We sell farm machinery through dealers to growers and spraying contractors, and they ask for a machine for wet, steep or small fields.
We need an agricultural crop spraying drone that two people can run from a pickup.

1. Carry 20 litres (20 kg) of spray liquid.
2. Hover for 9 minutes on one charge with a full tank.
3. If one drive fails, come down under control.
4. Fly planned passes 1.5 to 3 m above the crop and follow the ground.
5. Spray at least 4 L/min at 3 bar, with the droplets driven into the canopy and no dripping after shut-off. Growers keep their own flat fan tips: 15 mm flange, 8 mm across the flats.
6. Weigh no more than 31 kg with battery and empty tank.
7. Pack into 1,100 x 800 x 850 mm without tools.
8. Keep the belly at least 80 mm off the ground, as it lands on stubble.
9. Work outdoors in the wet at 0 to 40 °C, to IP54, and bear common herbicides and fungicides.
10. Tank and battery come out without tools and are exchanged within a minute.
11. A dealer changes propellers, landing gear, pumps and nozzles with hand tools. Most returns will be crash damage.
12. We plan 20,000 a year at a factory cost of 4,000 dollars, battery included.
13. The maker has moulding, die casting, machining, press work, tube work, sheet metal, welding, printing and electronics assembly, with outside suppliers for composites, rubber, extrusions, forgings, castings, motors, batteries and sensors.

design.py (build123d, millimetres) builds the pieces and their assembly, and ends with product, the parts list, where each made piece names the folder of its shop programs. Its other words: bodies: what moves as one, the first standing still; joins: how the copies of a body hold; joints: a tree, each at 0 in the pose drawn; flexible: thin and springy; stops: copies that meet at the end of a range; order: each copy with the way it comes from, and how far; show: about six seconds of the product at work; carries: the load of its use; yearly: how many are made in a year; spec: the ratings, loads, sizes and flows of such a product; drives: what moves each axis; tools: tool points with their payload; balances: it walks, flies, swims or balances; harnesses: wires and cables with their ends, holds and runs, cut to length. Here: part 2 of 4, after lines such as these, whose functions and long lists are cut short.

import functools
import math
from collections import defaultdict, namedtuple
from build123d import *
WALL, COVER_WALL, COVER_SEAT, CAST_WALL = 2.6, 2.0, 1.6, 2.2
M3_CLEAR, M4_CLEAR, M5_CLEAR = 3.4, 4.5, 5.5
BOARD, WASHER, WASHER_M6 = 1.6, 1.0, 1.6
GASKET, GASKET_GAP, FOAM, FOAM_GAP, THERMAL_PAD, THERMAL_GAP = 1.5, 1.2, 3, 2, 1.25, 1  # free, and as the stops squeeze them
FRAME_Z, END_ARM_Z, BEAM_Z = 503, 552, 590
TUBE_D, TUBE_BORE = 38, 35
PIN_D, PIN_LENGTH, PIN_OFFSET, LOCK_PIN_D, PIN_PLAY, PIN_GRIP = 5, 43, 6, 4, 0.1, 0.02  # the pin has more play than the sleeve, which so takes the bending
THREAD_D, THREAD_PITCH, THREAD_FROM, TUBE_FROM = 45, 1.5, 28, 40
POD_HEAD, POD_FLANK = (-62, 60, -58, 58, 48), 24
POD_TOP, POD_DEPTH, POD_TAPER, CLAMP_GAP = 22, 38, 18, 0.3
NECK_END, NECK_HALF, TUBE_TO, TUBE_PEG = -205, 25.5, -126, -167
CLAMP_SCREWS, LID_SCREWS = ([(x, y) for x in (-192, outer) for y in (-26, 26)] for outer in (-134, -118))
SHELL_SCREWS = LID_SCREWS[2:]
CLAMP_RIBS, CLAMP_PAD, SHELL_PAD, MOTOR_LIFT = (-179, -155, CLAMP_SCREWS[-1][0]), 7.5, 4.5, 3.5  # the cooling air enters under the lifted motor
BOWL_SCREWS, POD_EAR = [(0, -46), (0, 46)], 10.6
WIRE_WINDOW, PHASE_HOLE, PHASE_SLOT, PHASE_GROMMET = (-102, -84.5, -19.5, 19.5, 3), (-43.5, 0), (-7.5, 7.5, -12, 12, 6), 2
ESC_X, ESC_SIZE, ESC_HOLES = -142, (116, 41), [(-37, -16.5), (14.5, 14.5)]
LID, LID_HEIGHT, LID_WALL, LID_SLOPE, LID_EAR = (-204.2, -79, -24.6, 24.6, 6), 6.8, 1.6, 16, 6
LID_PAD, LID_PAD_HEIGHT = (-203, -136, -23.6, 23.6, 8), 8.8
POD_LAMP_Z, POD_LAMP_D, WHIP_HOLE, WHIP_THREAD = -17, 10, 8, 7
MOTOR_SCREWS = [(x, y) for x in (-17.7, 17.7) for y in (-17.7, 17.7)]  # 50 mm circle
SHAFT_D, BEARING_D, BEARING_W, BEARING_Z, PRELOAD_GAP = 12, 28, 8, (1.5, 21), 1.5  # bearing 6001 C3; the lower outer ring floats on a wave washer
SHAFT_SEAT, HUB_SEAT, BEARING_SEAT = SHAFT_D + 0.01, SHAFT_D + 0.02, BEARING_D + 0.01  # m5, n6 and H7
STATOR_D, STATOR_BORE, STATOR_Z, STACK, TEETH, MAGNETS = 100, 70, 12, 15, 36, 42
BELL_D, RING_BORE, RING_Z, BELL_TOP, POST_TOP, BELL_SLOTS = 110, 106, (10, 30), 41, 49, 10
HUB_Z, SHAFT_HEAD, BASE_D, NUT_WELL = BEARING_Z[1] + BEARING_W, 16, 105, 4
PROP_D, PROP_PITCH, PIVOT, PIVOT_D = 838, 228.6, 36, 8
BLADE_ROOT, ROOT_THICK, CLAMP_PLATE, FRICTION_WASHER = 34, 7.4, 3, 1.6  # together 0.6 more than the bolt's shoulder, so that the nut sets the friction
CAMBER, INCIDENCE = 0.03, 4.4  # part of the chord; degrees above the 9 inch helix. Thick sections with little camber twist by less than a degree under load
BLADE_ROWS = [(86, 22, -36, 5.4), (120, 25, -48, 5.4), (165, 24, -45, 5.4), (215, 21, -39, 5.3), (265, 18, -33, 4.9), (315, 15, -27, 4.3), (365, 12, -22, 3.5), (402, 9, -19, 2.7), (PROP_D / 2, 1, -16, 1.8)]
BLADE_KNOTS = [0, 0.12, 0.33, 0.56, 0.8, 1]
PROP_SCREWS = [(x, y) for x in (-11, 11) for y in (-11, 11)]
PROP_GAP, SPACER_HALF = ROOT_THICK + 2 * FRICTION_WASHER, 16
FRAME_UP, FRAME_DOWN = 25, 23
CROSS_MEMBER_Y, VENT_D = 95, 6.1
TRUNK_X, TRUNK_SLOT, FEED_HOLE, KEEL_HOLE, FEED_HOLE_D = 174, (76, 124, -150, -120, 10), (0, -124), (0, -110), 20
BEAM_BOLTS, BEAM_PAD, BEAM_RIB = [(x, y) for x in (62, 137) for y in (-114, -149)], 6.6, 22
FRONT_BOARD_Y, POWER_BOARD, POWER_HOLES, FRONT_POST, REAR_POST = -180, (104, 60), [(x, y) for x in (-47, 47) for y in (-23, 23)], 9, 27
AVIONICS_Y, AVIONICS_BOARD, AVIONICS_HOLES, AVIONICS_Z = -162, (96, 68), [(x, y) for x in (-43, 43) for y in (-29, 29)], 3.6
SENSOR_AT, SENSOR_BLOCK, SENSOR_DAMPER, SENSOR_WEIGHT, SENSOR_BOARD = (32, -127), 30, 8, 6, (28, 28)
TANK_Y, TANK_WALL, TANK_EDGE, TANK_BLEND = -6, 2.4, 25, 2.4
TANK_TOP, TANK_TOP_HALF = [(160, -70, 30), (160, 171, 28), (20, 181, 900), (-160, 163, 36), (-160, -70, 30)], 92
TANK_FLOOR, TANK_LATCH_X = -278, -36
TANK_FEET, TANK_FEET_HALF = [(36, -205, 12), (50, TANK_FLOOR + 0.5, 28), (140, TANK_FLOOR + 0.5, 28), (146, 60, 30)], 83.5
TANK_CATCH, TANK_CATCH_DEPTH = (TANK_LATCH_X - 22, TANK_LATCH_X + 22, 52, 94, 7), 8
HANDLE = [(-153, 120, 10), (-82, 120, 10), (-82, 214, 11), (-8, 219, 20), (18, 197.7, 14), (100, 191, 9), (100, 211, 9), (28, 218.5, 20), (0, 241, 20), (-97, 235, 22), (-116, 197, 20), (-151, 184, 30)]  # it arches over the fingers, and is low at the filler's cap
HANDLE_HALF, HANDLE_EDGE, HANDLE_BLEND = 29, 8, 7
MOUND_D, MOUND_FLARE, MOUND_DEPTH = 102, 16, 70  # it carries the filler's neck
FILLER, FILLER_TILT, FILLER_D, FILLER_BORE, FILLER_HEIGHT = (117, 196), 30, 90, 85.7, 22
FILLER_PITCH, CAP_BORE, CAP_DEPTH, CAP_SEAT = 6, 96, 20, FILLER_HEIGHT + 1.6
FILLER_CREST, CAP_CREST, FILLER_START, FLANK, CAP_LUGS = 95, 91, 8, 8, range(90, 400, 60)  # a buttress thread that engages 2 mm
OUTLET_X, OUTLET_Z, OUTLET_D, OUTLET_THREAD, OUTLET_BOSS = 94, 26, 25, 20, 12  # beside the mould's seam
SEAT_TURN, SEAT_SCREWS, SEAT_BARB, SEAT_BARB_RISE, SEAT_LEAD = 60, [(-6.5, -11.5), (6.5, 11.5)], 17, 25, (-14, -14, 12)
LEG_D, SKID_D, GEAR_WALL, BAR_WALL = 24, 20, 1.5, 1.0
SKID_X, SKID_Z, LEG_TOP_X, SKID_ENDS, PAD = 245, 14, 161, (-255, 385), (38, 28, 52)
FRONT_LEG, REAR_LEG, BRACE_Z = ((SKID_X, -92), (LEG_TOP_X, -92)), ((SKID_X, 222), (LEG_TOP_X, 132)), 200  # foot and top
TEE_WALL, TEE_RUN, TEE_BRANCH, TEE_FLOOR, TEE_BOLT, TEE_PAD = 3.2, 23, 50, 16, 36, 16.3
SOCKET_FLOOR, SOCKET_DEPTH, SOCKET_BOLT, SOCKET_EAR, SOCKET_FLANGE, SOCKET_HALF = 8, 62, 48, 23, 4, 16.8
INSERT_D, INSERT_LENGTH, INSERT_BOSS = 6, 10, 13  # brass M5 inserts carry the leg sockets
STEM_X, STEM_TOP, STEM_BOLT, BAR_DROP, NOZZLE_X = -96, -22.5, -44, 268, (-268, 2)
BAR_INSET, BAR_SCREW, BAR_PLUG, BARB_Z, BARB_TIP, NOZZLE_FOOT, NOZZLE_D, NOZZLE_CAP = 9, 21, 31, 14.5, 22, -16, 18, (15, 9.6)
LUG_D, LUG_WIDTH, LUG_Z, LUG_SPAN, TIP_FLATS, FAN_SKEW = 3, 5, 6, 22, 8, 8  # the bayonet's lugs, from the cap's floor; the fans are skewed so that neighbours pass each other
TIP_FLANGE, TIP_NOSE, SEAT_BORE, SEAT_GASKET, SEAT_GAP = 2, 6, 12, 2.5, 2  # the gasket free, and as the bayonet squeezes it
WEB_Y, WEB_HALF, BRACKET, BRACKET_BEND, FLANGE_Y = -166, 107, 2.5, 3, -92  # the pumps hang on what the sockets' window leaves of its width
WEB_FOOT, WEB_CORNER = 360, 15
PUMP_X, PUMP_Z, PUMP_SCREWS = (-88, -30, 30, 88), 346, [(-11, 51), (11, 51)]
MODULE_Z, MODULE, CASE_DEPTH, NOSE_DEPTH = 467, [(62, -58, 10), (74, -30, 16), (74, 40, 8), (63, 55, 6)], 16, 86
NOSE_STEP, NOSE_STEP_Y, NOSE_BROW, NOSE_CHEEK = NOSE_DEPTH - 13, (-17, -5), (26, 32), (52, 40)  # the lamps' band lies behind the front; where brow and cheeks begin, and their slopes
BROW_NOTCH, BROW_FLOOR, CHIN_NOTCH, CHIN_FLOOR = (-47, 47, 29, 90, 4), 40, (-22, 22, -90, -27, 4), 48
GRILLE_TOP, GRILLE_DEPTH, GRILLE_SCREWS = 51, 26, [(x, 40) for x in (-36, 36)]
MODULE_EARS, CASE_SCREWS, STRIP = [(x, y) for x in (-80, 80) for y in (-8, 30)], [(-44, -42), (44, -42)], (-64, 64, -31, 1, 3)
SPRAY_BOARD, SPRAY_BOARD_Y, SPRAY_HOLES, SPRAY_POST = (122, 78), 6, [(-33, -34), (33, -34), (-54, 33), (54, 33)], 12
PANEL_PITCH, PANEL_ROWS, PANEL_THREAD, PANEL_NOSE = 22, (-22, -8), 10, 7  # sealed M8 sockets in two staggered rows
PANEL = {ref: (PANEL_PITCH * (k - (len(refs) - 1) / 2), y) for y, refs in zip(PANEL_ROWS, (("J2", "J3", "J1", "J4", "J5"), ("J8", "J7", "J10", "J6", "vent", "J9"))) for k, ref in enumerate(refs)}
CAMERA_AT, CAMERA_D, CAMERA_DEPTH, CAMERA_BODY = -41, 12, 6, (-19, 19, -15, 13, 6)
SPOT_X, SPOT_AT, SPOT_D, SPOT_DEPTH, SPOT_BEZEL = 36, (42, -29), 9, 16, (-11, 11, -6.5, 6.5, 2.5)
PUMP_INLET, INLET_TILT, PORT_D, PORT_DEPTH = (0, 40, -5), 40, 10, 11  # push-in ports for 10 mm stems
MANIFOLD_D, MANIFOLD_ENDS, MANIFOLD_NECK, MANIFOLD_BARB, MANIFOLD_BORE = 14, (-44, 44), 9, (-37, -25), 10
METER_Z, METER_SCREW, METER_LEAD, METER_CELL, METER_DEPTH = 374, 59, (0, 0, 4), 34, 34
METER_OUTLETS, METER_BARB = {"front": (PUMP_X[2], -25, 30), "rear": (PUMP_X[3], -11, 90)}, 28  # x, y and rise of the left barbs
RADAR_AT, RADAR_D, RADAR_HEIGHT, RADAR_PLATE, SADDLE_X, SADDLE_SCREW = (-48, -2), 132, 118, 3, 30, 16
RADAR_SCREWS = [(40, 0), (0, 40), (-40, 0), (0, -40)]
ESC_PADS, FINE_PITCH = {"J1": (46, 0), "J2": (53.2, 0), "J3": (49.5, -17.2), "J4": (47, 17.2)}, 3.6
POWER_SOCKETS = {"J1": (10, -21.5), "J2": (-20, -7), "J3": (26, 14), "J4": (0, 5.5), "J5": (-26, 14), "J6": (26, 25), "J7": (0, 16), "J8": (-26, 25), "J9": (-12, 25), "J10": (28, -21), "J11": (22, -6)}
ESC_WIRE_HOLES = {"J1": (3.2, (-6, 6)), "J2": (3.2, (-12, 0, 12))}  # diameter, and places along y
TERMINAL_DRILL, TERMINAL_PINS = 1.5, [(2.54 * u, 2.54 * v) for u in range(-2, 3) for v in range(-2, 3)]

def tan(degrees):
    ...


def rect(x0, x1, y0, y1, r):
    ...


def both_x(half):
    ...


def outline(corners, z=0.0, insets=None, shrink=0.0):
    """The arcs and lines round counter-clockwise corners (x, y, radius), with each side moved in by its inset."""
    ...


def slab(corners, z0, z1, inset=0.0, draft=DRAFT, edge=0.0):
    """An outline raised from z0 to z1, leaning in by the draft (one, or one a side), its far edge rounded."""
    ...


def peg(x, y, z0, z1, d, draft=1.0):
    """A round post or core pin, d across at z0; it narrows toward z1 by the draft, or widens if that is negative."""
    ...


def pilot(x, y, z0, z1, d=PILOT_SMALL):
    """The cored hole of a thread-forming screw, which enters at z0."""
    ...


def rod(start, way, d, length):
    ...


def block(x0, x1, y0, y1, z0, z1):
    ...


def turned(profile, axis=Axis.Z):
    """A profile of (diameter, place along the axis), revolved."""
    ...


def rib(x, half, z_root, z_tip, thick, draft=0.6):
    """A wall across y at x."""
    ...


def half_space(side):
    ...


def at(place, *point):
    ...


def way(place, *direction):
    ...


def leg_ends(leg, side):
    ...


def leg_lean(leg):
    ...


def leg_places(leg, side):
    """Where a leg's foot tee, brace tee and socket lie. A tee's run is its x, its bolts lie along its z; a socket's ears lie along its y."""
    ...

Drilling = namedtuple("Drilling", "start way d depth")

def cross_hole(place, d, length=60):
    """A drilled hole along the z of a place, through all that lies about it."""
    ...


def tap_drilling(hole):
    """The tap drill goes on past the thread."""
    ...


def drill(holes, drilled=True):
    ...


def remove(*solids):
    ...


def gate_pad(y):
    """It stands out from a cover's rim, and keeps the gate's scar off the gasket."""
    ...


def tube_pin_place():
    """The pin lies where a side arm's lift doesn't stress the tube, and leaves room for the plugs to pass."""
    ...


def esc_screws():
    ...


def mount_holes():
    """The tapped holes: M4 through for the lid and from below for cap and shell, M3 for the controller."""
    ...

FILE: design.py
def make_motor_mount(drilled=True):
    head, neck, ceiling, seat = rect(*POD_HEAD), rect(NECK_END, -40, -NECK_HALF, NECK_HALF, 6), POD_TOP - CAST_WALL, POD_TOP + MOTOR_LIFT
    spine = slab([(TUBE_TO - 8, 20.4, 1), (-56, 20.4, 20), (60, 38, 1), (60, 41.6, 1), (-56, 25.6, 15), (TUBE_TO - 8, 25.6, 1)], POD_TOP, 0, draft=2)  # it thickens the neck and runs on under the motor
    columns = [peg(x, y, 0, POD_TOP, 8.4, -2) for x, y in CLAMP_SCREWS + SHELL_SCREWS]
    inside = [*[rib(x, 40, POD_TOP, 0, 3.6, 2) for x in CLAMP_RIBS], *columns, spine, spine.mirror(Plane.XZ),
              *[peg(x, y, ceiling - 2, POD_TOP, 10, -3) for x, y in MOTOR_SCREWS], *[peg(x, y, 0, POD_TOP, 6.5, -2) for x, y in BOWL_SCREWS],
              *[peg(x, y, POD_TOP - depth, POD_TOP, 6.4, -2) for (x, y), depth in zip(esc_screws(), (12, 6))]]
    with BuildPart() as mount:
        add([slab(head, 0, POD_TOP, edge=5), slab(neck, 0, POD_TOP), *[peg(x, y, 0, POD_TOP if (x, y) in LID_SCREWS else 16, POD_EAR, 1.2) for x, y in CLAMP_SCREWS + SHELL_SCREWS]])
        remove(slab(head, 0, ceiling, CAST_WALL, 2, 3).fuse(slab(neck, 0, ceiling, CAST_WALL, 2, 1)).cut(*inside))
        add([peg(0, 0, seat + 1.2, POD_TOP, BEARING_D - 0.3, -3), peg(TUBE_PEG, 0, POD_TOP - 1, 16, 5, 3)])  # pilot for the motor, peg for the tube
        add([peg(x, y, seat, POD_TOP, 10, -5) for x, y in MOTOR_SCREWS])
        add(slab(rect(-21, 19, POD_HEAD[2] - 0.3, POD_HEAD[2] + 1.4, 0.6), 0, 2))  # pad for the gate
        add(Pos(*PHASE_HOLE) * slab(rect(*PHASE_SLOT), POD_TOP, POD_TOP + PHASE_GROMMET, -2, 5))  # a kerb keeps running water from the leads
        add([peg(x, y, POD_TOP, POD_TOP + gap, 6.6, 5) for spots, gap in ((esc_screws(), THERMAL_GAP), (LID_SCREWS, GASKET_GAP)) for x, y in spots])  # stops of board and lid
        remove(rod((NECK_END - 1, 0, 0), (1, 0, 0), TUBE_D, TUBE_TO - NECK_END + 2) - peg(TUBE_PEG, 0, 10, POD_TOP, 8, 0))
        remove(peg(0, 0, seat + 2, 17, 24, 3), slab(rect(*WIRE_WINDOW), POD_TOP + 1, 17, draft=3), Pos(*PHASE_HOLE) * slab(rect(*PHASE_SLOT), seat, 17, draft=3))
        remove(*[peg(x, y, 17, seat, M4_CLEAR, -2) for x, y in MOTOR_SCREWS], *[peg(x, y, 0, 8, 2.5, 1.5) for x, y in BOWL_SCREWS])
        remove(*[peg(x, y, 0, 9, 3.1, 2) for x, y in CLAMP_SCREWS + SHELL_SCREWS], *[peg(x, y, POD_TOP + GASKET_GAP, 15, 3.1, 2) for x, y in LID_SCREWS])  # cored leads for the tap drill
        drill([*mount_holes(), *map(tap_drilling, mount_holes())], drilled)
    return mount.part


def pod_lamp_place():
    return Pos(POD_HEAD[1] + (POD_LAMP_Z + CLAMP_GAP) * tan(POD_TAPER), 0, POD_LAMP_Z) * Rot(Y=90 + POD_TAPER)


def pod_shell_holes(stem):
    return [cross_hole(pod_lamp_place(), POD_LAMP_D, 10)] + [cross_hole(Pos(STEM_X, 0, STEM_BOLT) * Rot(X=90), M4_CLEAR, 40)] * stem


def end_face(x, out):
    """A drafted end of the clamp cap or the pod shell, which looks along +x or -x."""
    return Pos(x, 0, -CLAMP_GAP) * Rot(Z=90 - 90 * out) * Rot(Y=2)


def make_clamp_cap():
    """Its four screws squeeze the tube into the mount's ribs, metal against metal across a gap."""
    top, start, end, pipe = -CLAMP_GAP, NECK_END + 0.1, TUBE_TO - 0.6, TUBE_D + 2 * CAST_WALL
    hoops = [(d, x + along) for x, _ in CLAMP_SCREWS[::2] for d, along in ((pipe, -5.5), (pipe + 4.4, -3.5), (pipe + 4.4, 3.5), (pipe, 5.5))]
    with BuildPart() as cap:
        add(turned([(0, NECK_END), (pipe, NECK_END), *hoops, (pipe, end + 0.1), (0, end + 0.1)], Axis.X) & Pos(Z=top) * half_space(-1))
        add(slab(rect(NECK_END, end + 0.1, -NECK_HALF, NECK_HALF, 4), top, -3.3, draft=2))
        add([slab(rect(x - 4.5, x + 4.5, *sorted((0.5 * y, 1.18 * y)), 2.5), top, -CLAMP_PAD, draft=1) for x, y in CLAMP_SCREWS])
        remove(*[end_face(x, out) * block(0, 10, -40, 40, -40, 5) for x, out in ((start, -1), (end, 1))])
        remove(rod((NECK_END - 1, 0, 0), (1, 0, 0), TUBE_D, 90))
        remove(*[hole for x, y in CLAMP_SCREWS for hole in (peg(x, y, -CLAMP_PAD, 0, M4_CLEAR, -2), peg(x, y, -CLAMP_PAD, -20, 7.6, -3))])
    return cap.part


def pod_shell(stem, drilled):
    """A round bowl under the motor; on the long arms its neck carries the socket of the spray stem."""
    head, top, tapers = rect(*POD_HEAD), -CLAMP_GAP, [POD_FLANK, POD_TAPER] * 2
    pipe = rod((TUBE_TO, 0, 0), (1, 0, 0), -2 * STEM_TOP, 84) & Pos(Z=top) * half_space(-1)
    bowl = slab(head, top, COVER_WALL - POD_DEPTH, COVER_WALL, tapers, 4)
    with BuildPart() as shell:
        add([slab(head, top, -POD_DEPTH, 0, tapers, 6), slab(rect(TUBE_TO - 2, -40, -NECK_HALF, NECK_HALF, 1), top, -3.3), pipe])
        add([peg(x, y, top, -SHELL_PAD, POD_EAR) for x, y in SHELL_SCREWS])
        if stem:
            add(peg(STEM_X, 0, -58, -10, LEG_D + 6.4, -0.6))
            add(slab(rect(TUBE_TO + 1, STEM_X + 25, -1.5, 1.5, 0.8), STEM_TOP + 1, -44, draft=[0.6, 25, 0.6, 25]))  # gussets
        remove(end_face(TUBE_TO + 0.1, -1) * block(0, 10, -40, 40, -40, 5))
        if stem:
            remove(peg(STEM_X, 0, -12, -59, LEG_D + 0.05, -0.5) - pipe, peg(0, 0, -POD_DEPTH, -30, WHIP_HOLE + 0.4))
        remove(bowl.cut(*[peg(x, y, 0, -POD_DEPTH, 10.4, -1) for x, y in BOWL_SCREWS]))
        remove(rod((TUBE_TO - 1, 0, 0), (1, 0, 0), TUBE_D, 88))
        add([peg(x, y, top, 0, 7.6) for x, y in BOWL_SCREWS + SHELL_SCREWS])
        remove(*[h for x, y in BOWL_SCREWS for h in (peg(x, y, -2.5, -45, 6.6, -1), peg(x, y, -3, 0, M3_CLEAR))])
        remove(*[slab(rect(x - 3.7, x + 3.7, *sorted((0.95 * y, 1.2 * y)), 2), -17, -45, draft=-1) for x, y in BOWL_SCREWS])  # the wells open square to the flank
        remove(peg(20, 0, -POD_DEPTH, -30, 4))  # drain
        remove(*[peg(x, y, -SHELL_PAD, 0, M4_CLEAR, -1) for x, y in SHELL_SCREWS])
        drill(pod_shell_holes(stem), drilled)
    return shell.part


def make_pod_shell(drilled=True):
    return pod_shell(True, drilled)


def make_end_pod_shell(drilled=True):
    return pod_shell(False, drilled)


def lid_skin(inset):
    return slab(rect(*LID), 0, LID_HEIGHT - inset, inset, LID_SLOPE, 3.5 - inset) + slab(rect(*LID_PAD), 0, LID_PAD_HEIGHT - inset, inset, LID_SLOPE - 4, 3.5 - inset)


def make_controller_lid():
    """Low, with sloping flanks; the raised pad clears the converter's coil."""
    with BuildPart() as lid:
        add([lid_skin(0), *[peg(x, y, 0, LID_EAR, 10, 2) for x, y in LID_SCREWS]])
        add(slab(rect(LID[1] - 1.2, LID[1] + 0.6, -13, 13, 0.6), 0, 1.5))  # a pad keeps the gate's scar off the gasket
        remove(lid_skin(LID_WALL).cut(*[peg(x, y, 0, LID_PAD_HEIGHT, 9.6, -2) for x, y in LID_SCREWS]))
        remove(*[hole for x, y in LID_SCREWS for hole in (peg(x, y, 0, LID_EAR, M4_CLEAR, -2), peg(x, y, LID_EAR, 12, 8, -10))])
    return lid.part


def make_lid_gasket():
    with BuildPart() as gasket:
        add(slab(rect(*LID), 0, GASKET, -0.5, 0))
        remove(slab(rect(*LID), 0, GASKET, 3, 0))
        add([peg(x, y, 0, GASKET, 10.6, 0) for x, y in LID_SCREWS])
        remove(*[peg(x, y, 0, GASKET, 6.6, 0) for x, y in LID_SCREWS])
    return gasket.part


def make_motor_grommet():
    """It keeps the motor's leads off the casting."""
    with BuildPart() as grommet:
        add(slab(rect(*PHASE_SLOT), 0, PHASE_GROMMET, -0.25, 0))
        Hole(5.3)
    return grommet.part


# ---------------------------------------------------------------- motors and propellers

def base_holes():
    return [Drilling((x, y, 0), (0, 0, 1), 4, 9) for x, y in MOTOR_SCREWS]


def make_motor_base(stock=0.0):
    """With stock: the casting, before its bore and the stator's seat are turned."""
    top, seat_top = HUB_Z + 2, STATOR_Z + STACK - 3
    bore = [(BEARING_SEAT - stock, 0), (BEARING_SEAT - 3.6 * stock, HUB_Z - stock / 2), (23, HUB_Z - stock / 2), (23.3, top)]
    seat = [(65.6, seat_top), (STATOR_BORE + stock - (not stock), seat_top), (STATOR_BORE + 1.1 * stock, seat_top - 0.5), (STATOR_BORE + 2 * stock, STATOR_Z + stock / 2), (72.4, STATOR_Z + stock / 2)]
    with BuildPart() as base:
        add(turned([*bore, (31.6, top), (33.2, 2), (64, 2), *seat, (73, 2), (101, 2), (101.8, 7), (BASE_D + stock / 2, 7), (BASE_D + 1.2 * stock, 0)]))
        add([peg(x, y, 1, 9, 8.6, 2) for x, y in MOTOR_SCREWS])
        remove(*[Rot(Z=60 * k) * Pos(*PHASE_HOLE) * slab(rect(-6, 6, -12, 12, 5.5), 3, -1, draft=3) for k in range(6)])  # air inlets; the leads leave by one
        remove(*[Rot(Z=90 * k) * peg(25, 0, 3, -1, 10, 3) for k in range(4)])  # drains
        drill(base_holes(), not stock)
    return base.part


def bell_holes():
    return [Drilling((x, y, POST_TOP), (0, 0, -1), 4, POST_TOP - BELL_TOP + 2) for x, y in PROP_SCREWS]


def make_motor_bell(stock=0.0):
    """With stock: the casting, before its bore, hub and the magnet ring's pilot are turned."""
    rim, ceiling, foot = RING_Z[1], BELL_TOP - 1.8, RING_Z[1] - 2.5
    hub = [(SHAFT_D - stock, POST_TOP), (SHAFT_D - 3 * stock, HUB_Z - stock / 2), (16.2, HUB_Z - stock / 2), (16.4, HUB_Z + 0.6), (19.2, HUB_Z + 2), (20, ceiling)]
    ring_seat = [(102.4, foot), (RING_BORE - 0.05 + stock, foot), (RING_BORE - 0.05 + 1.4 * stock, rim - stock / 2), (BELL_D, rim - stock / 2)]
    with BuildPart() as bell:
        add(turned([*hub, (99, ceiling), (101.6, ceiling - 1.5), *ring_seat, (BELL_D - 0.25, BELL_TOP - 2.5), (BELL_D - 5, BELL_TOP), (20, BELL_TOP), (19.4, POST_TOP)]))
        add([peg(x, y, BELL_TOP - 1, POST_TOP, 8.6, 2) for x, y in PROP_SCREWS])
        add([Rot(Z=45 + 90 * k) * slab(rect(7.5, 14, -2.4, 2.4, 1), BELL_TOP - 1, POST_TOP, draft=2) for k in range(4)])  # webs tie the posts to the hub
        add([peg(x, 0, BELL_TOP, ceiling - NUT_WELL, 19, 8) for x in (-PIVOT, PIVOT)])
        remove(*[peg(x, 0, BELL_TOP, BELL_TOP - NUT_WELL, 15.4, 8) for x in (-PIVOT, PIVOT)])  # wells under the blade bolts
        for k in range(BELL_SLOTS):  # vanes that throw the cooling air out through the slots
            add(Rot(Z=360 * (k + 0.5) / BELL_SLOTS) * slab(rect(22, 52, -1.1, 1.1, 1), ceiling + 0.5, 33.5, draft=3))
            remove(Rot(Z=360 * k / BELL_SLOTS) * slab(rect(46, 60, -8, 8, 1), foot - 1, 36.5, draft=5))
        drill(bell_holes(), not stock)
    return bell.part


def shaft_profile():
    end = BEARING_Z[0] + 0.3
    return [(SHAFT_D - 1, end), (SHAFT_SEAT, end + 0.5), (SHAFT_SEAT, HUB_Z), (HUB_SEAT, HUB_Z + 1), (HUB_SEAT, POST_TOP), (SHAFT_HEAD, POST_TOP), (SHAFT_HEAD, POST_TOP + 2.5)]


def make_motor_shaft():
    """The bell is clamped between its head and the bearing; no torque passes through it."""
    profile = shaft_profile()
    with BuildPart() as shaft:
        add(turned([(0, 19), (5, 17.5), (5, profile[0][1]), *profile, (0, profile[-1][1])]))
    return shaft.part


def spacer_ring(bore, outside, gap=0):
    with BuildPart() as spacer:
        with BuildSketch():
            Circle(outside / 2)
            Circle(bore / 2, mode=Mode.SUBTRACT)
        extrude(amount=BEARING_Z[1] - BEARING_Z[0] - BEARING_W - gap)
    return spacer.part


def make_bearing_spacer():
    return spacer_ring(24, BEARING_D - 0.1, PRELOAD_GAP)


def make_shaft_spacer():
    """It takes the shaft screw's clamping force past the balls."""
    return spacer_ring(SHAFT_D + 0.5, SHAFT_HEAD)


def blade_stations(hand):
    """For each section of a blade: its upper and lower side as points, from the leading to the trailing edge."""
    chords, depths, half = (0, 0.08, 0.3, 0.55, 0.8, 1), (0, 0.6, 1, 0.85, 0.42, 0), BLADE_ROOT / 2
    stations = [[[Vector(x, hand * (half - BLADE_ROOT * u), side * ROOT_THICK / 2) for u in chords] for side in (1, -1)] for x in (22,)]
    for radius, lead, trail, thick in BLADE_ROWS:
        helix = math.degrees(math.atan(min(PROP_PITCH / (2 * math.pi * radius), radius / 380)))
        slope, chord = tan(helix + INCIDENCE), lead - trail
        camber = [(lead - chord * u, (lead - chord * u + 4) * slope - CAMBER * chord * (2 * u - 1) ** 2) for u in chords]
        stations.append([[Vector(radius - PIVOT, hand * y, z + side * (0.5 + (thick - 1) * t / 2)) for (y, z), t in zip(camber, depths)] for side in (1, -1)])
    return stations


def blade(hand):
    half, sections = BLADE_ROOT / 2, []
    for upper, lower in blade_stations(hand):
        sides = [Edge.make_spline(points, parameters=BLADE_KNOTS) for points in (upper, lower)]
        sections.append(Wire([sides[0], Edge.make_line(upper[-1], lower[-1]), sides[1], Edge.make_line(lower[0], upper[0])]))
    with BuildPart() as part:
        with BuildSketch():
            Circle(half)
            Rectangle(22, BLADE_ROOT, align=(Align.MIN, Align.CENTER))
        extrude(amount=ROOT_THICK / 2, both=True)
        add(Solid.make_loft(sections))
        Hole(PIVOT_D / 2 + 0.1)
        for side in (1, -1):  # pockets keep the root's walls even
            face, floor = side * ROOT_THICK, side * 1.9
            remove(*[slab(rect(start, 27, y - 4.2, y + 4.2, 3), face, floor, draft=3) for start, y in ((1, -10.6), (6.4, 0), (1, 10.6))])
            remove(*[Rot(Z=angle) * peg(10.9, 0, face, floor, 7.6, 3) for angle in (111, 157, 203, 249)])
    return part.part


def make_blade_ccw():
    return blade(1)


def make_blade_cw():
    return blade(-1)


def clamp_outline():
    return [(0, -24, 60), (PIVOT + 14, -12, 11), (PIVOT + 14, 12, 11), (0, 24, 60), (-PIVOT - 14, 12, 11), (-PIVOT - 14, -12, 11)]


def clamp_holes():
    return [(0, 0, SHAFT_HEAD + 0.2), (-PIVOT, 0, PIVOT_D + 0.1), (PIVOT, 0, PIVOT_D + 0.1), *[(x, y, M4_CLEAR) for x, y in PROP_SCREWS]]


def plate(corners, holes, thickness):
    with BuildPart() as part:
        with BuildSketch():
            add(Face(Wire(outline(corners))))
            for x, y, d in holes:
                with Locations((x, y)):
                    Circle(d / 2, mode=Mode.SUBTRACT)
        extrude(amount=thickness, dir=(0, 0, 1))
    return part.part


def make_clamp_plate():
    return plate(clamp_outline(), clamp_holes(), CLAMP_PLATE)


def make_clamp_spacer():
    """Its flanks stop the folded blades, and are hollowed where the heels pass."""
    half = PIVOT - BLADE_ROOT / 2 - 0.1
    with BuildPart() as spacer:
        for end in (0, PROP_GAP):
            add(slab(rect(-half, half, -SPACER_HALF, SPACER_HALF, 4), PROP_GAP / 2, end, draft=2))
            remove(slab(rect(3.5 - half, half - 3.5, -5.5, 5.5, 2), PROP_GAP / 2, end, draft=-3))
            remove(*[peg(x, 0, PROP_GAP / 2, end, BLADE_ROOT + 1.8, -2) for x in (-PIVOT, PIVOT)])
            remove(peg(0, 0, PROP_GAP / 2, end, 21, -3), *[peg(x, y, PROP_GAP / 2, end, M4_CLEAR, -3) for x, y in PROP_SCREWS])
    return spacer.part


# ---------------------------------------------------------------- tank

def filler_place():
    return Pos(*FILLER) * Rot(Z=-FILLER_TILT) * Rot(X=-90)


@functools.cache
def tank_skin(inset=0.0, neck=FILLER_HEIGHT):
    """The tank lies in its mould, parted at z = 0; y is up. With an inset, the room inside it."""
    rim, bore = MOUND_D - 2 * inset, FILLER_D - 2 * inset
    mound = turned([(0, neck + inset), (bore, neck + inset), (bore, 2 - inset / 2), (rim, -4 - inset / 2), (rim + 2 * MOUND_DEPTH * tan(MOUND_FLARE), -MOUND_DEPTH), (0, -MOUND_DEPTH)])
    mound = mound.fillet(5, mound.edges().filter_by(GeomType.CIRCLE).filter_by_position(Axis.Z, -10, 5))
    handle = slab(HANDLE, 0, HANDLE_HALF - inset, inset, 2, HANDLE_EDGE - inset)
    feet = slab(both_x(TANK_FEET), 0, TANK_FEET_HALF - inset, inset, edge=TANK_EDGE - inset)
    sole = Pos(0, TANK_FLOOR + inset) * Rot(X=-90) * slab(rect(-18, 18, -OUTLET_Z - 18, OUTLET_Z + 18, 17), 0, 3, inset / 12, -60)  # flat for the welded boss
    catch = slab(rect(*TANK_CATCH), TANK_TOP_HALF + 1, TANK_TOP_HALF - TANK_CATCH_DEPTH - inset, -inset - 0.2, 2, 1.5 + inset)
    with BuildPart() as skin:
        add(slab(TANK_TOP, 0, TANK_TOP_HALF - inset, inset, edge=TANK_EDGE - inset))
        remove(block(-200, 200, -100, inset, -100, 100))
        fillet([edge for edge in skin.edges().filter_by_position(Axis.Y, inset - 0.01, inset + 0.01) if edge.center().Z > 0.01], 4 - inset)
        remove(catch)
        fillet(skin.edges(Select.NEW), 2.6 - inset / 2)
        for feature, blend in ((feet, TANK_BLEND), (filler_place() * mound & half_space(1), HANDLE_BLEND), (handle, HANDLE_BLEND)):
            add(feature)
            fillet([edge for edge in skin.edges(Select.NEW) if edge.center().Z > 0.01], blend + inset)
        mirror(about=Plane.XY)
        add([Pos(x, 0) * sole for x in (-OUTLET_X, OUTLET_X)])
    return skin.part


def neck_thread():
    """A turn and a half."""
    root, crest = FILLER_D / 2 - 0.3, FILLER_CREST / 2
    section = [(root, (root - crest) * tan(FLANK)), (crest, 0), (crest, 1.2), (root, 3.2)]
    path = Edge.make_helix(FILLER_PITCH, 1.5 * FILLER_PITCH, crest)
    return filler_place() * Pos(Z=FILLER_START) * Rot(Z=20) * Solid.sweep(Face(Wire.make_polygon([(r, 0, z) for r, z in section])), path, is_frenet=True)


def outlet_holes():
    return [Drilling((x, TANK_FLOOR, OUTLET_Z), (0, 1, 0), OUTLET_D, 12) for x in (-OUTLET_X, OUTLET_X)]


def make_tank():
    with BuildPart() as tank:
        add([tank_skin(), neck_thread()])
        remove(tank_skin(TANK_WALL))
        remove(filler_place() * peg(0, 0, FILLER_START - 2, FILLER_HEIGHT + 1, FILLER_BORE, 0))
        drill(outlet_holes())
    return tank.part


def cap_lug_places():
    """The cap's thread is one turn in six lengths; these are their middles, level with the neck's crest."""
    return [Rot(Z=20 + turn) * Pos(Z=FILLER_START + FILLER_PITCH * turn / 360 - CAP_SEAT) for turn in CAP_LUGS]


def cap_cores():
    """They reach down through the cap's top, outside the gasket, and form the thread's bearing flanks."""
    band = turned([(CAP_CREST + 0.1, -0.9), (CAP_BORE + 0.6, -0.9), (CAP_BORE + 1.1, 20), (CAP_CREST - 0.4, 20)]) & slab(rect(30, 60, -13, 13, 1), -0.9, 20, draft=-0.7)
    return [place * band for place in cap_lug_places()]


def make_filler_cap():
    """z = 0 is the face that presses the gasket."""
    flank = [(d, (d - FILLER_CREST) / 2 * tan(FLANK) - 0.02) for d in (CAP_BORE + 2, CAP_CREST)]
    lead = math.degrees(math.atan(FILLER_PITCH / (math.pi * (CAP_CREST + FILLER_CREST) / 2)))
    lug = Rot(X=lead) * turned([*flank, (CAP_CREST, -1.6), (CAP_BORE + 2, -4)]) & block(30, 60, -13.1, 13.1, -6, 2)
    with BuildPart() as cap:
        add(turned([(0, 0), (CAP_BORE, 0), (CAP_BORE + 0.5, -CAP_DEPTH), (CAP_BORE + 6.6, -CAP_DEPTH), (CAP_BORE + 5.6, 1.4), (CAP_BORE + 3.4, 2.6), (66, 2.6), (63, 3.4), (0, 3.4)]))
        add(turned([(72, 0), (76.2, 0), (76, -3), (72.6, -3)]))  # the gasket is stretched over this rim
        add([Rot(Z=20 * k) * slab(rect(CAP_BORE / 2 + 2, CAP_BORE / 2 + 6, -1.8, 1.8, 0.8), -CAP_DEPTH, 0) for k in range(18)])
        remove(*cap_cores(), peg(0, 0, 4, -1, VENT_D))
        add([place * lug for place in cap_lug_places()])
    return cap.part


def make_filler_gasket():
    with BuildPart() as gasket:
        with BuildSketch():
            Circle(FILLER_D / 2)
            Circle(FILLER_D / 2 - 7.8, mode=Mode.SUBTRACT)
        extrude(amount=2)
    return gasket.part


# ---------------------------------------------------------------- landing gear and spray bars

def tee_cores(run, branch, angle):
    """The two halves of the run's bore, and the branch's stepped bore."""
    ends = [Rot(Y=90 * side) * peg(0, 0, 0, TEE_RUN + 1, run + 0.1, -0.5) for side in (1, -1)]
    bore = turned([(0, 0), (branch - 7.4, 0), (branch - 7, TEE_FLOOR - 1.5), (branch + 0.1, TEE_FLOOR), (branch + 0.75, TEE_BRANCH + 1), (0, TEE_BRANCH + 1)], Axis.X)
    return [*ends, Rot(Z=angle) * bore]


def tee_ends(angle, side):
    """The three end faces of a half tee, which have draft."""
    return [Rot(Z=turn) * Pos(reach - 0.2, 0) * Rot(Y=-3 * side) for turn, reach in ((0, TEE_RUN), (180, TEE_RUN), (angle, TEE_BRANCH))]


def tee(run, branch, angle, sides=(1, -1)):
    # A slanted tee is two halves under the same bolts
    outer, halved = branch + 2 * TEE_WALL, len(sides) == 1
    bolts = [Vector(), at(Rot(Z=angle), TEE_BOLT, 0, 0)]
    with BuildPart() as part:
        add(rod((-TEE_RUN, 0, 0), (1, 0, 0), run + 2 * TEE_WALL, 2 * TEE_RUN))
        add(Rot(Z=angle) * turned([(0, 0), (branch - 2, 0), (branch, TEE_FLOOR - 7), (outer, TEE_FLOOR - 2), (outer, TEE_BRANCH), (0, TEE_BRANCH)], Axis.X))
        add([peg(p.X, p.Y, side * TEE_PAD, 0, 9.5, -3) for p in bolts for side in sides])
        add(block(-3, 3, -run / 2 - TEE_WALL - 0.2, -run / 2 - 1, -1.5, 1.5))  # pad for the gate
        for core in tee_cores(run, branch, angle):
            remove(core)
        remove(*[peg(p.X, p.Y, side * TEE_PAD, 0, M4_CLEAR + 0.1, -0.6 if halved else 0.6) for p in bolts for side in sides])
        if halved:
            remove(half_space(-sides[0]))
            remove(*[end * block(0, 5, -17, 17, -20, 20) for end in tee_ends(angle, sides[0])])
    return part.part


def tee_angles():
    """Between skid and rear leg, and between the legs and their braces."""
    front, rear = ((top - foot) for foot, top in (leg_ends(leg, 1) for leg in (FRONT_LEG, REAR_LEG)))
    return rear.get_angle(Vector(0, -1, 0)), front.get_angle(Vector(-1, 0, 0))


def make_square_tee():
    return tee(SKID_D, LEG_D, 90)


def make_raked_tee(side):
    return tee(SKID_D, LEG_D, tee_angles()[0], [side])


def make_brace_tee(side):
    return tee(LEG_D, SKID_D, tee_angles()[1], [side])


def socket_holes(leg):
    return [cross_hole(Pos(Z=-SOCKET_BOLT) * Rot(Y=90), M4_CLEAR, 40), *[cross_hole(Rot(Y=-leg_lean(leg)) * Pos(0, y), M5_CLEAR, 14) for y in (-SOCKET_EAR, SOCKET_EAR)]]


def leg_socket(leg, drilled):
    """The leg lies along -z; the flange leans so that it lies flat under the frame."""
    level, ear = Rot(Y=-leg_lean(leg)), SOCKET_EAR + 8
    gussets = [Pos(x, 0, x * tan(leg_lean(leg)) - 2) * slab(rect(-1.7, 1.7, 3 - ear, ear - 3, 1), 0, -deep, draft=[lean, 0.6, lean, 0.6]) for x, deep, lean in ((-8, 44, 21), (12, 24, 42))]
    with BuildPart() as socket:
        add(slab(rect(-SOCKET_HALF, SOCKET_HALF, -ear, ear, 9), 8, -12) & level * block(-50, 50, -50, 50, -SOCKET_FLANGE, 0))
        add([peg(0, 0, -SOCKET_DEPTH, 8, LEG_D + 6.6, -0.5), *gussets])
        remove(level * half_space(1))
        remove(turned([(0, 9), (LEG_D - 2.4, 9), (LEG_D - 2, -SOCKET_FLOOR), (LEG_D + 0.3, -SOCKET_FLOOR), (LEG_D + 1.3, -SOCKET_DEPTH - 1), (0, -SOCKET_DEPTH - 1)]))
        drill(socket_holes(leg), drilled)
    return socket.part


def make_front_socket(drilled=True):
    return leg_socket(FRONT_LEG, drilled)


def make_rear_socket(drilled=True):
    return leg_socket(REAR_LEG, drilled)


Tube = namedtuple("Tube", "d wall start end holes")


def leg_place(leg, side):
    foot, top = leg_ends(leg, side)
    return Location(Plane(foot, top - foot, way(leg_places(leg, side)[0], 0, 0, 1)))


def leg_tube(leg, side):
    _, knee, top = (leg_place(leg, side).inverse() * place for place in leg_places(leg, side))
    holes = [Pos(TEE_BOLT, 0), knee, top * Pos(Z=-SOCKET_BOLT) * Rot(Y=90)]
    return Tube(LEG_D, GEAR_WALL, TEE_FLOOR, top.position.X - SOCKET_FLOOR, [cross_hole(place, M4_CLEAR, 30) for place in holes])

def brace_tube():
    half = leg_places(FRONT_LEG, 1)[1].position.X
    return Tube(SKID_D, GEAR_WALL, TEE_FLOOR - half + 0.5, half - TEE_FLOOR - 0.5, [cross_hole(Pos(side * (half - TEE_BOLT), 0), M4_CLEAR + 0.5, 30) for side in (1, -1)])


def skid_tube():
    return Tube(SKID_D, GEAR_WALL, -SKID_ENDS[1], -SKID_ENDS[0], [cross_hole(Pos(-leg[0][1], 0), M4_CLEAR + 0.5, 30) for leg in (FRONT_LEG, REAR_LEG)])


def stem_tube():
    return Tube(LEG_D, BAR_WALL, TEE_FLOOR, BAR_DROP + STEM_TOP, [cross_hole(Pos(x, 0), M4_CLEAR, 30) for x in (TEE_BOLT, BAR_DROP + STEM_BOLT)])


def bar_tube():
    screws = [Drilling((x, 0, side * SKID_D / 2), (0, 0, -side), M3_CLEAR, 4) for x, side in ((NOZZLE_X[0] + BAR_SCREW, 1), (NOZZLE_X[1] - BAR_SCREW, -1))]
    return Tube(SKID_D, GEAR_WALL, NOZZLE_X[0] + BAR_INSET, NOZZLE_X[1] - BAR_INSET, [cross_hole(Pos(STEM_X, 0), M4_CLEAR, 30), *screws])


def tube(sizes):
    with BuildPart() as part:
        with BuildSketch(Plane.YZ.offset(sizes.start)):
            Circle(sizes.d / 2)
            Circle(sizes.d / 2 - sizes.wall, mode=Mode.SUBTRACT)
        extrude(amount=sizes.end - sizes.start)
        drill(sizes.holes)
    return part.part


def make_front_leg():
    return tube(leg_tube(FRONT_LEG, 1))


def make_rear_leg_left():
    return tube(leg_tube(REAR_LEG, 1))


def make_rear_leg_right():
    return tube(leg_tube(REAR_LEG, -1))


def make_brace():
    return tube(brace_tube())


def make_skid():
    return tube(skid_tube())


def make_spray_stem():
    return tube(stem_tube())


def make_spray_bar():
    return tube(bar_tube())


def make_skid_pad():
    """z = 0 is the skid's end."""
    wide, high, long = PAD
    with BuildPart() as pad:
        add(slab(rect(-wide / 2, wide / 2, -high / 2, high / 2, 8), 8 - long, 8, draft=0, edge=6))
        remove(peg(0, 0, 0, -long, SKID_D - 0.4, 0))
    return pad.part


def nozzle_cores():
    """The hose's passage and the barrel's bore."""
    return [Pos(0, BARB_Z) * turned([(0, 0), (3, 0), (3.5, BARB_TIP + 1), (0, BARB_TIP + 1)], Axis.X),
            turned([(0, BARB_Z + 2), (7, BARB_Z + 2), (11.4, BARB_Z - 2), (12, NOZZLE_FOOT + 1), (14, NOZZLE_FOOT + 1), (14.1, NOZZLE_FOOT - 1), (0, NOZZLE_FOOT - 1)], Axis.Y)]


def bayonet_lugs(span):
    """Both lugs as one oblong bar along x; z is the nozzle's axis."""
    with BuildPart() as bar:
        with BuildSketch(Plane.YZ):
            SlotOverall(LUG_WIDTH, LUG_D)
        extrude(amount=span, both=True)
        Cylinder(span / 2, 2 * LUG_D, rotation=(0, 0, 90), mode=Mode.INTERSECT)
    return bar.part


def make_nozzle_body():
    """A low, round-headed end plug of the bar. y is up, and the bar and the hose leave along +x."""
    plug, top = SKID_D - 2 * GEAR_WALL - 0.3, BARB_Z + 4
    boss = peg(BAR_SCREW, 0, 12, 0, 6.2, -1)
    pockets = [slab(rect(BAR_INSET + 0.3, BAR_PLUG - 2, *sorted((1.1 * up, 12 * up)), 0.8), 1.2 * side, 12 * side, draft=-1) - boss for up in (1, -1) for side in (1, -1)]
    with BuildPart() as body:
        add(turned([(0, NOZZLE_FOOT), (NOZZLE_D - 0.6, NOZZLE_FOOT), (NOZZLE_D, NOZZLE_FOOT + 0.3), (NOZZLE_D, NOZZLE_FOOT + 5), (16.8, NOZZLE_FOOT + 5.6), (16.4, top), (0, top)], Axis.Y))
        fillet(body.edges().filter_by(GeomType.CIRCLE).sort_by(Axis.Y)[-1], 6)
        add(turned([(0, 0), (11, 0), (12, BAR_INSET - 3.5), (SKID_D, BAR_INSET - 1.6), (SKID_D, BAR_INSET), (plug, BAR_INSET), (plug, BAR_PLUG - 0.8), (plug - 1.6, BAR_PLUG), (0, BAR_PLUG)], Axis.X).cut(*pockets))
        add(Pos(0, BARB_Z) * turned([(0, 0), (6, 0), (6, BARB_TIP - 6), (6.8, BARB_TIP - 6), (5.4, BARB_TIP), (0, BARB_TIP)], Axis.X))  # for hose 8 x 5
        add(Pos(0, NOZZLE_FOOT + LUG_Z - TIP_FLANGE - SEAT_GAP) * Rot(X=-90) * bayonet_lugs(LUG_SPAN))
        for core in nozzle_cores():
            remove(core)
        remove(pilot(BAR_SCREW, 0, plug / 2, 0))
    return body.part


def bayonet_cores():
    """They reach up through the cap's floor and form the undersides of its ledges."""
    low, high = -3, NOZZLE_CAP[1] - 1
    band = turned([(NOZZLE_D - 0.1, low), (LUG_SPAN + 1.8, low), (LUG_SPAN + 1.4, high), (NOZZLE_D + 0.5, high)])
    return (band & slab(rect(-20, 20, -6.2, 6.2, 1), low, high, draft=0.7)).solids()


def make_nozzle_cap():
    """A quarter-turn bayonet cap. z = 0 is the floor that carries the tip's 15 mm flange; the slot in it keys the tip's flats."""
    (wing, high), bore, skirt, crest = NOZZLE_CAP, NOZZLE_D + 0.6, LUG_SPAN + 5.4, LUG_Z + LUG_D / 2 - 0.3
    with BuildPart() as ledge:  # a ramp, a seat 0.3 behind its crest, and a stop
        with BuildSketch(Plane.YZ):
            Polygon((-6.1, LUG_Z), (0, LUG_Z), (0, crest), (LUG_WIDTH / 2 + 0.3, crest), (6.1, crest + 1.1), (6, high), (-6, high), align=None)
        extrude(amount=wing)
        add(turned([(bore - 0.3, 0), (skirt - 2, 0), (skirt - 2, high), (bore - 0.15, high), (bore - 0.3, LUG_Z)]), mode=Mode.INTERSECT)
        remove(Pos(Z=LUG_Z) * bayonet_lugs(2 * wing))
    with BuildPart() as cap:
        add(turned([(0, -2.4), (0, 0), (15.2, 0), (15.3, TIP_FLANGE), (bore, TIP_FLANGE), (bore + 0.1, 4), (LUG_SPAN + 0.9, 4), (LUG_SPAN + 1.2, high), (skirt, high), (skirt - 0.4, 2.5), (bore + 3.6, -1), (bore + 1, -2.4)]))
        add([Rot(Z=90 * k) * slab(rect(LUG_SPAN / 2 + 1.2, wing, -1.6, 1.6, 0.8), high, 2.5) for k in range(4)])
        remove(*bayonet_cores(), Rot(Z=FAN_SKEW) * slab(rect(-6.2, 6.2, -TIP_FLATS / 2, TIP_FLATS / 2, 1.5), -2.4, 0, -0.1, -1))
        add([Rot(Z=turn) * ledge.part for turn in (0, 180)])
    return cap.part


# ---------------------------------------------------------------- spray module and radar mount

def web_holes():
    """As x, height and diameter."""
    return [*[(x + u, PUMP_Z + v, M4_CLEAR) for x in PUMP_X for u, v in PUMP_SCREWS], *[(x, MODULE_Z + y, M3_CLEAR) for x, y in CASE_SCREWS],
            *[(x, METER_Z, PORT_D + 2) for x in PUMP_X], *[(x, METER_Z, M4_CLEAR) for x in (-METER_SCREW, METER_SCREW)], (0, METER_Z + METER_LEAD[2], 14)]


def web_outline(top):
    """Heights are from the frame's underside."""
    return both_x([(WEB_HALF, WEB_FOOT - FRAME_Z + FRAME_DOWN, WEB_CORNER), (WEB_HALF, top, 1)])


def flange_holes():
    return [*[(x, y, M5_CLEAR + 0.5) for x, y in both_x(BEAM_BOLTS[:2])], (*KEEL_HOLE, FEED_HOLE_D + 6)]


def make_pump_bracket():
    """z = 0 is the frame's underside."""
    top, foot = FRAME_Z - FRAME_DOWN, WEB_FOOT
    with BuildPart() as bracket:
        with BuildSketch(Plane.YZ) as section:
            Polygon((WEB_Y, foot - top), (WEB_Y + BRACKET, foot - top), (WEB_Y + BRACKET, -BRACKET), (FLANGE_Y, -BRACKET), (FLANGE_Y, 0), (WEB_Y, 0), align=None)
            fillet(section.vertices().sort_by_distance((WEB_Y + BRACKET, -BRACKET))[0], BRACKET_BEND)
            fillet(section.vertices().sort_by_distance((WEB_Y, 0))[0], BRACKET_BEND + BRACKET)
        extrude(amount=WEB_HALF, both=True)
        add(Plane.XZ * slab(web_outline(5), 0, 1 - WEB_Y, draft=0), mode=Mode.INTERSECT)
        remove(*[rod((x, WEB_Y - 1, z - top), (0, 1, 0), d, 5) for x, z, d in web_holes()], *[peg(x, y, 1, -4, d, 0) for x, y, d in flange_holes()])
        remove(Pos(0, WEB_Y, MODULE_Z - top) * Rot(X=90) * slab(rect(*STRIP), -4, 1, draft=0))
    return bracket.part


def inlet_place():
    """The mouth of a pump's inlet, which looks down and back; y points into the pump."""
    return Pos(PUMP_INLET) * Rot(X=90 + INLET_TILT)


def outlet_place(arms, side):
    """The tip of the flowmeter's barb for the front or the rear arm of one side; z points out of it."""
    x, y, rise = METER_OUTLETS[arms]
    return Pos(side * x, y) * Rot(Y=side * (90 - rise)) * Pos(Z=METER_BARB)


def manifold_stems():
    half = (PUMP_X[3] - PUMP_X[2]) / 2
    return [Pos(x, MANIFOLD_NECK) for x in (-half, half)]


def manifold_cores():
    """The bores of the run, the barb and the two stems."""
    (closed, mouth), (x, tip), low = MANIFOLD_ENDS, MANIFOLD_BARB, -MANIFOLD_NECK
    return [turned([(0, closed + 2), (MANIFOLD_BORE - 1.6, closed + 2), (MANIFOLD_BORE, mouth + 1), (0, mouth + 1)], Axis.X),
            Pos(x, 0) * turned([(0, 0), (5.4, 0), (6, tip - 1), (0, tip - 1)], Axis.Y),
            *[stem * turned([(0, low), (5.6, low), (6.1, PORT_DEPTH + 1), (0, PORT_DEPTH + 1)], Axis.Y) for stem in manifold_stems()]]


def make_suction_manifold():
    """It feeds two pumps from one hose. Its stems are pushed into their inlets, and a plug shuts the cored end."""
    (closed, mouth), (x, tip), low = MANIFOLD_ENDS, MANIFOLD_BARB, -MANIFOLD_NECK
    with BuildPart() as manifold:
        add(turned([(0, closed), (MANIFOLD_D - 1.4, closed), (MANIFOLD_D, mouth), (0, mouth)], Axis.X))
        fillet(manifold.edges().filter_by(GeomType.CIRCLE).sort_by(Axis.X)[0], 2)
        add([stem * turned([(0, low), (PORT_D + 0.4, low), (PORT_D, PORT_DEPTH - 1), (PORT_D - 1, PORT_DEPTH), (0, PORT_DEPTH)], Axis.Y) for stem in manifold_stems()])
        add(Pos(x, 0) * turned([(0, 0), (8.6, 0), (8.6, tip + 7), (9.8, tip + 7), (8, tip), (0, tip)], Axis.Y))  # for hose 12 x 8
        for core in manifold_cores():
            remove(core)
    return manifold.part


def module_ears(z0, z1):
    return [slab(rect(*sorted((x * 0.91, x * 1.07)), y - 5.5, y + 5.5, 4), z0, z1) for x, y in MODULE_EARS]


def make_module_case():
    """z points forward, and z = 0 is the rim. Every hole of its floor is shut by a socket's seal or by the vent."""
    floor, posts = -CASE_DEPTH, [(x, y + SPRAY_BOARD_Y) for x, y in SPRAY_HOLES]
    inside = [*[peg(x, y, floor + SPRAY_POST, floor, 6, -1) for x, y in posts], *[peg(x, y, floor + 10.5, floor, 6.4, -1) for x, y in CASE_SCREWS]]
    with BuildPart() as case:
        add([slab(both_x(MODULE), 0, floor, edge=3), *module_ears(0, -3), *[peg(x, y, 0, z, 6.6) for x, y in MODULE_EARS for z in (-8, FOAM_GAP)]])
        add(slab(both_x(MODULE), 0, FOAM_GAP + 2, 2.2))  # lip inside the gasket and the cover
        remove(slab(both_x(MODULE), FOAM_GAP + 2, floor + COVER_WALL, 3.5, edge=1).cut(*inside))
        remove(*[peg(*spot, floor + COVER_WALL, floor, VENT_D if ref == "vent" else PANEL_THREAD + 0.4) for ref, spot in PANEL.items()])
        remove(*[pilot(x, y, floor + SPRAY_POST, floor + 3) for x, y in posts])
        remove(*[pilot(x, y, FOAM_GAP, -9) for x, y in MODULE_EARS], *[pilot(x, y, floor, floor + 8.5) for x, y in CASE_SCREWS])
    return case.part


def make_nose_gasket():
    with BuildPart() as gasket:
        add(slab(both_x(MODULE), 0, FOAM, -1, 0))
        remove(slab(both_x(MODULE), 0, FOAM, 2.2, 0))
    return gasket.part


def nose_skin(inset):
    """A faceted shield: a sloping brow, bevelled cheeks, a step down to the lamps, and notches for grille and camera."""
    (low, high), (brow, brow_slope), (cheek, cheek_slope) = NOSE_STEP_Y, NOSE_BROW, NOSE_CHEEK
    side = [(-70, -10, 4), (70, -10, 4), (70, NOSE_DEPTH - (70 - brow) * tan(brow_slope), 4), (brow, NOSE_DEPTH, 5), (high, NOSE_DEPTH, 4), (low, NOSE_STEP, 2), (-40, NOSE_STEP, 6), (-70, NOSE_STEP - 20, 4)]
    plan = both_x([(90, -10, 4), (90, NOSE_DEPTH - (90 - cheek) * tan(cheek_slope), 4), (cheek - 4, NOSE_DEPTH + 4 * tan(cheek_slope), 4)])
    with BuildPart() as skin:
        add(slab(both_x(MODULE), 0, NOSE_DEPTH + 2, inset, 2))
        add(Plane.YZ * slab(side, -100, 100, inset, 0), mode=Mode.INTERSECT)
        add(Plane.XZ * slab(plan, -100, 100, inset, 0), mode=Mode.INTERSECT)
        remove(*[slab(rect(*notch), floor - inset, NOSE_DEPTH + 1, -inset, -2) for notch, floor in ((BROW_NOTCH, BROW_FLOOR), (CHIN_NOTCH, CHIN_FLOOR))])
    return skin.part


def make_nose_cover():
    with BuildPart() as cover:
        add([nose_skin(0), gate_pad(MODULE[-1][1]), *module_ears(0, 2.5)])
        remove(nose_skin(COVER_WALL).cut(*[peg(x, y, BROW_FLOOR - 10.5, BROW_FLOOR, 6, -1) for x, y in GRILLE_SCREWS]))
        remove(*[peg(x, y, 3, 0, M3_CLEAR) for x, y in MODULE_EARS], *[pilot(x, y, BROW_FLOOR, BROW_FLOOR - 8.6) for x, y in GRILLE_SCREWS])
        remove(peg(0, CAMERA_AT, CHIN_FLOOR, CHIN_FLOOR - 4, CAMERA_D + 0.15), *[peg(x, y, NOSE_STEP, NOSE_STEP - 4, SPOT_D + 0.15) for x, y in both_x([SPOT_AT])])
        remove(peg(0, GRILLE_SCREWS[0][1], BROW_FLOOR, BROW_FLOOR - 4, VENT_D))
    return cover.part


def make_nose_grille():
    """A slotted hood in the brow's notch, which keeps spray off the vent. z = 0 is the notch's floor."""
    left, right, low, _, r = BROW_NOTCH
    hood, middle = rect(left + 0.5, right - 0.5, low + 0.5, GRILLE_TOP, r), GRILLE_SCREWS[0][1]
    with BuildPart() as grille:
        add(slab(hood, 0, GRILLE_DEPTH, edge=3))
        remove(slab(hood, 0, GRILLE_DEPTH - COVER_WALL, COVER_WALL, edge=1).cut(*[peg(x, y, 0, GRILLE_DEPTH, 9.6, -1) for x, y in GRILLE_SCREWS]))
        remove(*[hole for x, y in GRILLE_SCREWS for hole in (peg(x, y, COVER_SEAT, GRILLE_DEPTH, 6, -1), peg(x, y, 3, 0, M3_CLEAR))])
        remove(*[slab(rect(-27, 27, middle + y - 1.2, middle + y + 1.2, 1), GRILLE_DEPTH, GRILLE_DEPTH - 3, draft=3) for y in (-4.4, 0, 4.4)])
    return grille.part


def valve_seat_place(side):
    """A valve seat, under one of the tank's feet; its barb looks into the arch between them."""
    return Pos(side * OUTLET_X, TANK_Y - OUTLET_Z, BRACE_Z + SKID_D / 2 + RADAR_PLATE) * Rot(Z=-side * SEAT_TURN)


def seat_barb_place():
    """The tip of a valve seat's barb; y points into it."""
    return Pos(0, -SEAT_BARB, 10) * Rot(X=-SEAT_BARB_RISE) * Pos(0, -SEAT_BARB)


def carrier_holes(side, saddles_x, origin):
    """For a valve seat and the saddles on the front brace, about a plate's origin."""
    spots = [*[tuple(at(valve_seat_place(side), x, y, 0))[:2] for x, y in SEAT_SCREWS], *[(origin[0] + x, FRONT_LEG[0][1] + y) for x in saddles_x for y in (-SADDLE_SCREW, SADDLE_SCREW)]]
    return [(x - origin[0], y - origin[1], M4_CLEAR) for x, y in spots]


def make_radar_plate():
    """About the radar's axis; it also carries the right valve seat."""
    front = FRONT_LEG[0][1] - RADAR_AT[1] - 26
    holes = [(0, 0, 36), *[(x, y, M4_CLEAR) for x, y in RADAR_SCREWS], *carrier_holes(-1, (-SADDLE_X, SADDLE_X), RADAR_AT)]
    return plate([(-42, front, 10), (48, front, 10), (48, 48, 30), (-68, 48, 50), (-68, -48, 20)], holes, RADAR_PLATE)


def make_seat_plate():
    """About the middle of its saddle; it carries the left valve seat."""
    brace = FRONT_LEG[0][1]
    return plate(rect(-21, 21, -24, TANK_Y - OUTLET_Z - brace + 21, 14), carrier_holes(1, [0], (OUTLET_X, brace)), RADAR_PLATE)


def saddle_holes():
    return [Drilling((0, y, SKID_D / 2 - 1), (0, 0, -1), 4, 9) for y in (-SADDLE_SCREW, SADDLE_SCREW)]


def make_radar_saddle():
    """A slice of extrusion; its screws squeeze the brace against the plate across a gap of 1 mm."""
    r, top = SKID_D / 2, SKID_D / 2 - 1
    with BuildPart() as saddle:
        with BuildSketch(Plane.YZ):
            Circle(r + 3.5)
            Rectangle(2 * SADDLE_SCREW + 10, top, align=(Align.CENTER, Align.MIN))
            Circle(r, mode=Mode.SUBTRACT)
            Rectangle(SKID_D, 20, align=(Align.CENTER, Align.MIN), mode=Mode.SUBTRACT)
        extrude(amount=11, both=True)
        drill(saddle_holes())
    return saddle.part


# ---------------------------------------------------------------- bare boards

def bare_board(size, holes, solder_holes=()):
    return plate(rect(-size[0] / 2, size[0] / 2, -size[1] / 2, size[1] / 2, 3), [*[(x, y, 3.2) for x, y in holes], *solder_holes], BOARD)


def make_controller_board():
    return bare_board(ESC_SIZE, ESC_HOLES, [(ESC_PADS[ref][0], ESC_PADS[ref][1] + y, d) for ref, (d, row) in ESC_WIRE_HOLES.items() for y in row])


def make_power_board():
    return bare_board(POWER_BOARD, POWER_HOLES, [(POWER_SOCKETS[ref][0] + x, POWER_SOCKETS[ref][1] + y, TERMINAL_DRILL) for ref in ("J1", "J2") for x, y in TERMINAL_PINS])


def make_avionics_board():
    return bare_board(AVIONICS_BOARD, AVIONICS_HOLES)


def make_sensor_board():
    return bare_board(SENSOR_BOARD, [])


def make_spray_board():
    return bare_board(SPRAY_BOARD, SPRAY_HOLES)


# ---------------------------------------------------------------- bought parts

HEADS = {("ISO4762", 4): (7, 4), ("ISO4762", 5): (8.5, 5), ("ISO4762", 6): (10, 6), ("ISO7380", 3): (5.7, 1.65), ("ISO7380", 4): (7.6, 2.2), ("ISO7380", 5): (9.5, 2.75), ("TAPPING", 2.9): (5.5, 2.4), ("TAPPING", 4.2): (8, 3.4)}
LOCK_NUTS = {4: (7, 3.2, 5), 5: (8, 4.7, 6.2), 6: (10, 5.2, 7)}  # across flats, thread, height


def screw(standard, d, length):
    head, high = HEADS[standard, d]
    crown = [(head, 0.9 * high), (0.9 * head, high)] if standard == "ISO4762" else [(head, 0.25 * high), (0.85 * head, 0.65 * high), (0.6 * head, high)]
    with BuildPart() as part:
        add(turned([(0, -length), *([(0.2 * d, -length), (d, 0.8 * d - length)] if standard == "TAPPING" else [(0.8 * d, -length), (d, 0.12 * d - length)]), (d, 0), (head, 0), *crown, (0, high)]))
        with BuildSketch(Plane.XY.offset(high)):
            RegularPolygon(0.36 * d, 6)
        extrude(amount=-0.55 * high, mode=Mode.SUBTRACT)
    return part.part


def lock_nut(d):
    flats, thread, high = LOCK_NUTS[d]
    with BuildPart() as nut:
        with BuildSketch():
            RegularPolygon(flats / 2, 6, major_radius=False)
        extrude(amount=thread)
        add(peg(0, 0, thread, high, 0.94 * flats, 12))
        Hole(d / 2)
    return nut.part


def heat_set_insert(d):
    return turned([(d, -INSERT_LENGTH), (INSERT_D, -INSERT_LENGTH), (INSERT_D, 0), (d, 0)])


def thin_nut(d, high):
    with BuildPart() as nut:
        with BuildSketch():
            RegularPolygon(6.5, 6, major_radius=False)
            Circle(d / 2, mode=Mode.SUBTRACT)
        extrude(amount=high)
    return nut.part


def ring(bore, outside, high):
    return turned([(bore, 0), (outside, 0), (outside, high), (bore, high)])


def dowel(d, length):
    return turned([(0, 0), (0.8 * d, 0), (d, 0.1 * d), (d, length - 0.1 * d), (0.8 * d, length), (0, length)])


def arm_tube(length):
    return tube(Tube(TUBE_D, (TUBE_D - TUBE_BORE) / 2, TUBE_FROM, length + TUBE_TO, [cross_hole(tube_pin_place(), LOCK_PIN_D)]))


def arm_tube_for(arm):
    """It lies as its hinge does; the hole for the mount's peg looks up."""
    with BuildPart() as part:
        add(arm_tube(arm.length))
        remove(Rot(X=-arm.lean) * peg(arm.length + TUBE_PEG, 0, 10, 25, 5.1, 0))
    return part.part


def wound_stator():
    with BuildPart() as stator:
        with BuildSketch(Plane.XY.offset(STATOR_Z)):
            Circle(STATOR_D / 2)
            Circle(STATOR_BORE / 2 + 0.02, mode=Mode.SUBTRACT)
            with PolarLocations(45.5, TEETH, 180 / TEETH):
                Rectangle(12, 1.2, mode=Mode.SUBTRACT)
        extrude(amount=STACK)
        with Locations((0, 0, STATOR_Z + STACK / 2)), PolarLocations(43.7, TEETH):
            Box(8.6, 5.4, STACK + 6)
    return stator.part


def magnet_ring():
    with BuildPart() as rotor:
        add(Pos(Z=RING_Z[0]) * ring(RING_BORE, BELL_D, RING_Z[1] - RING_Z[0]))
        with Locations((0, 0, STATOR_Z + STACK / 2)), PolarLocations(STATOR_D / 2 + 2, MAGNETS):
            Box(3, 6.2, STACK)
    return rotor.part
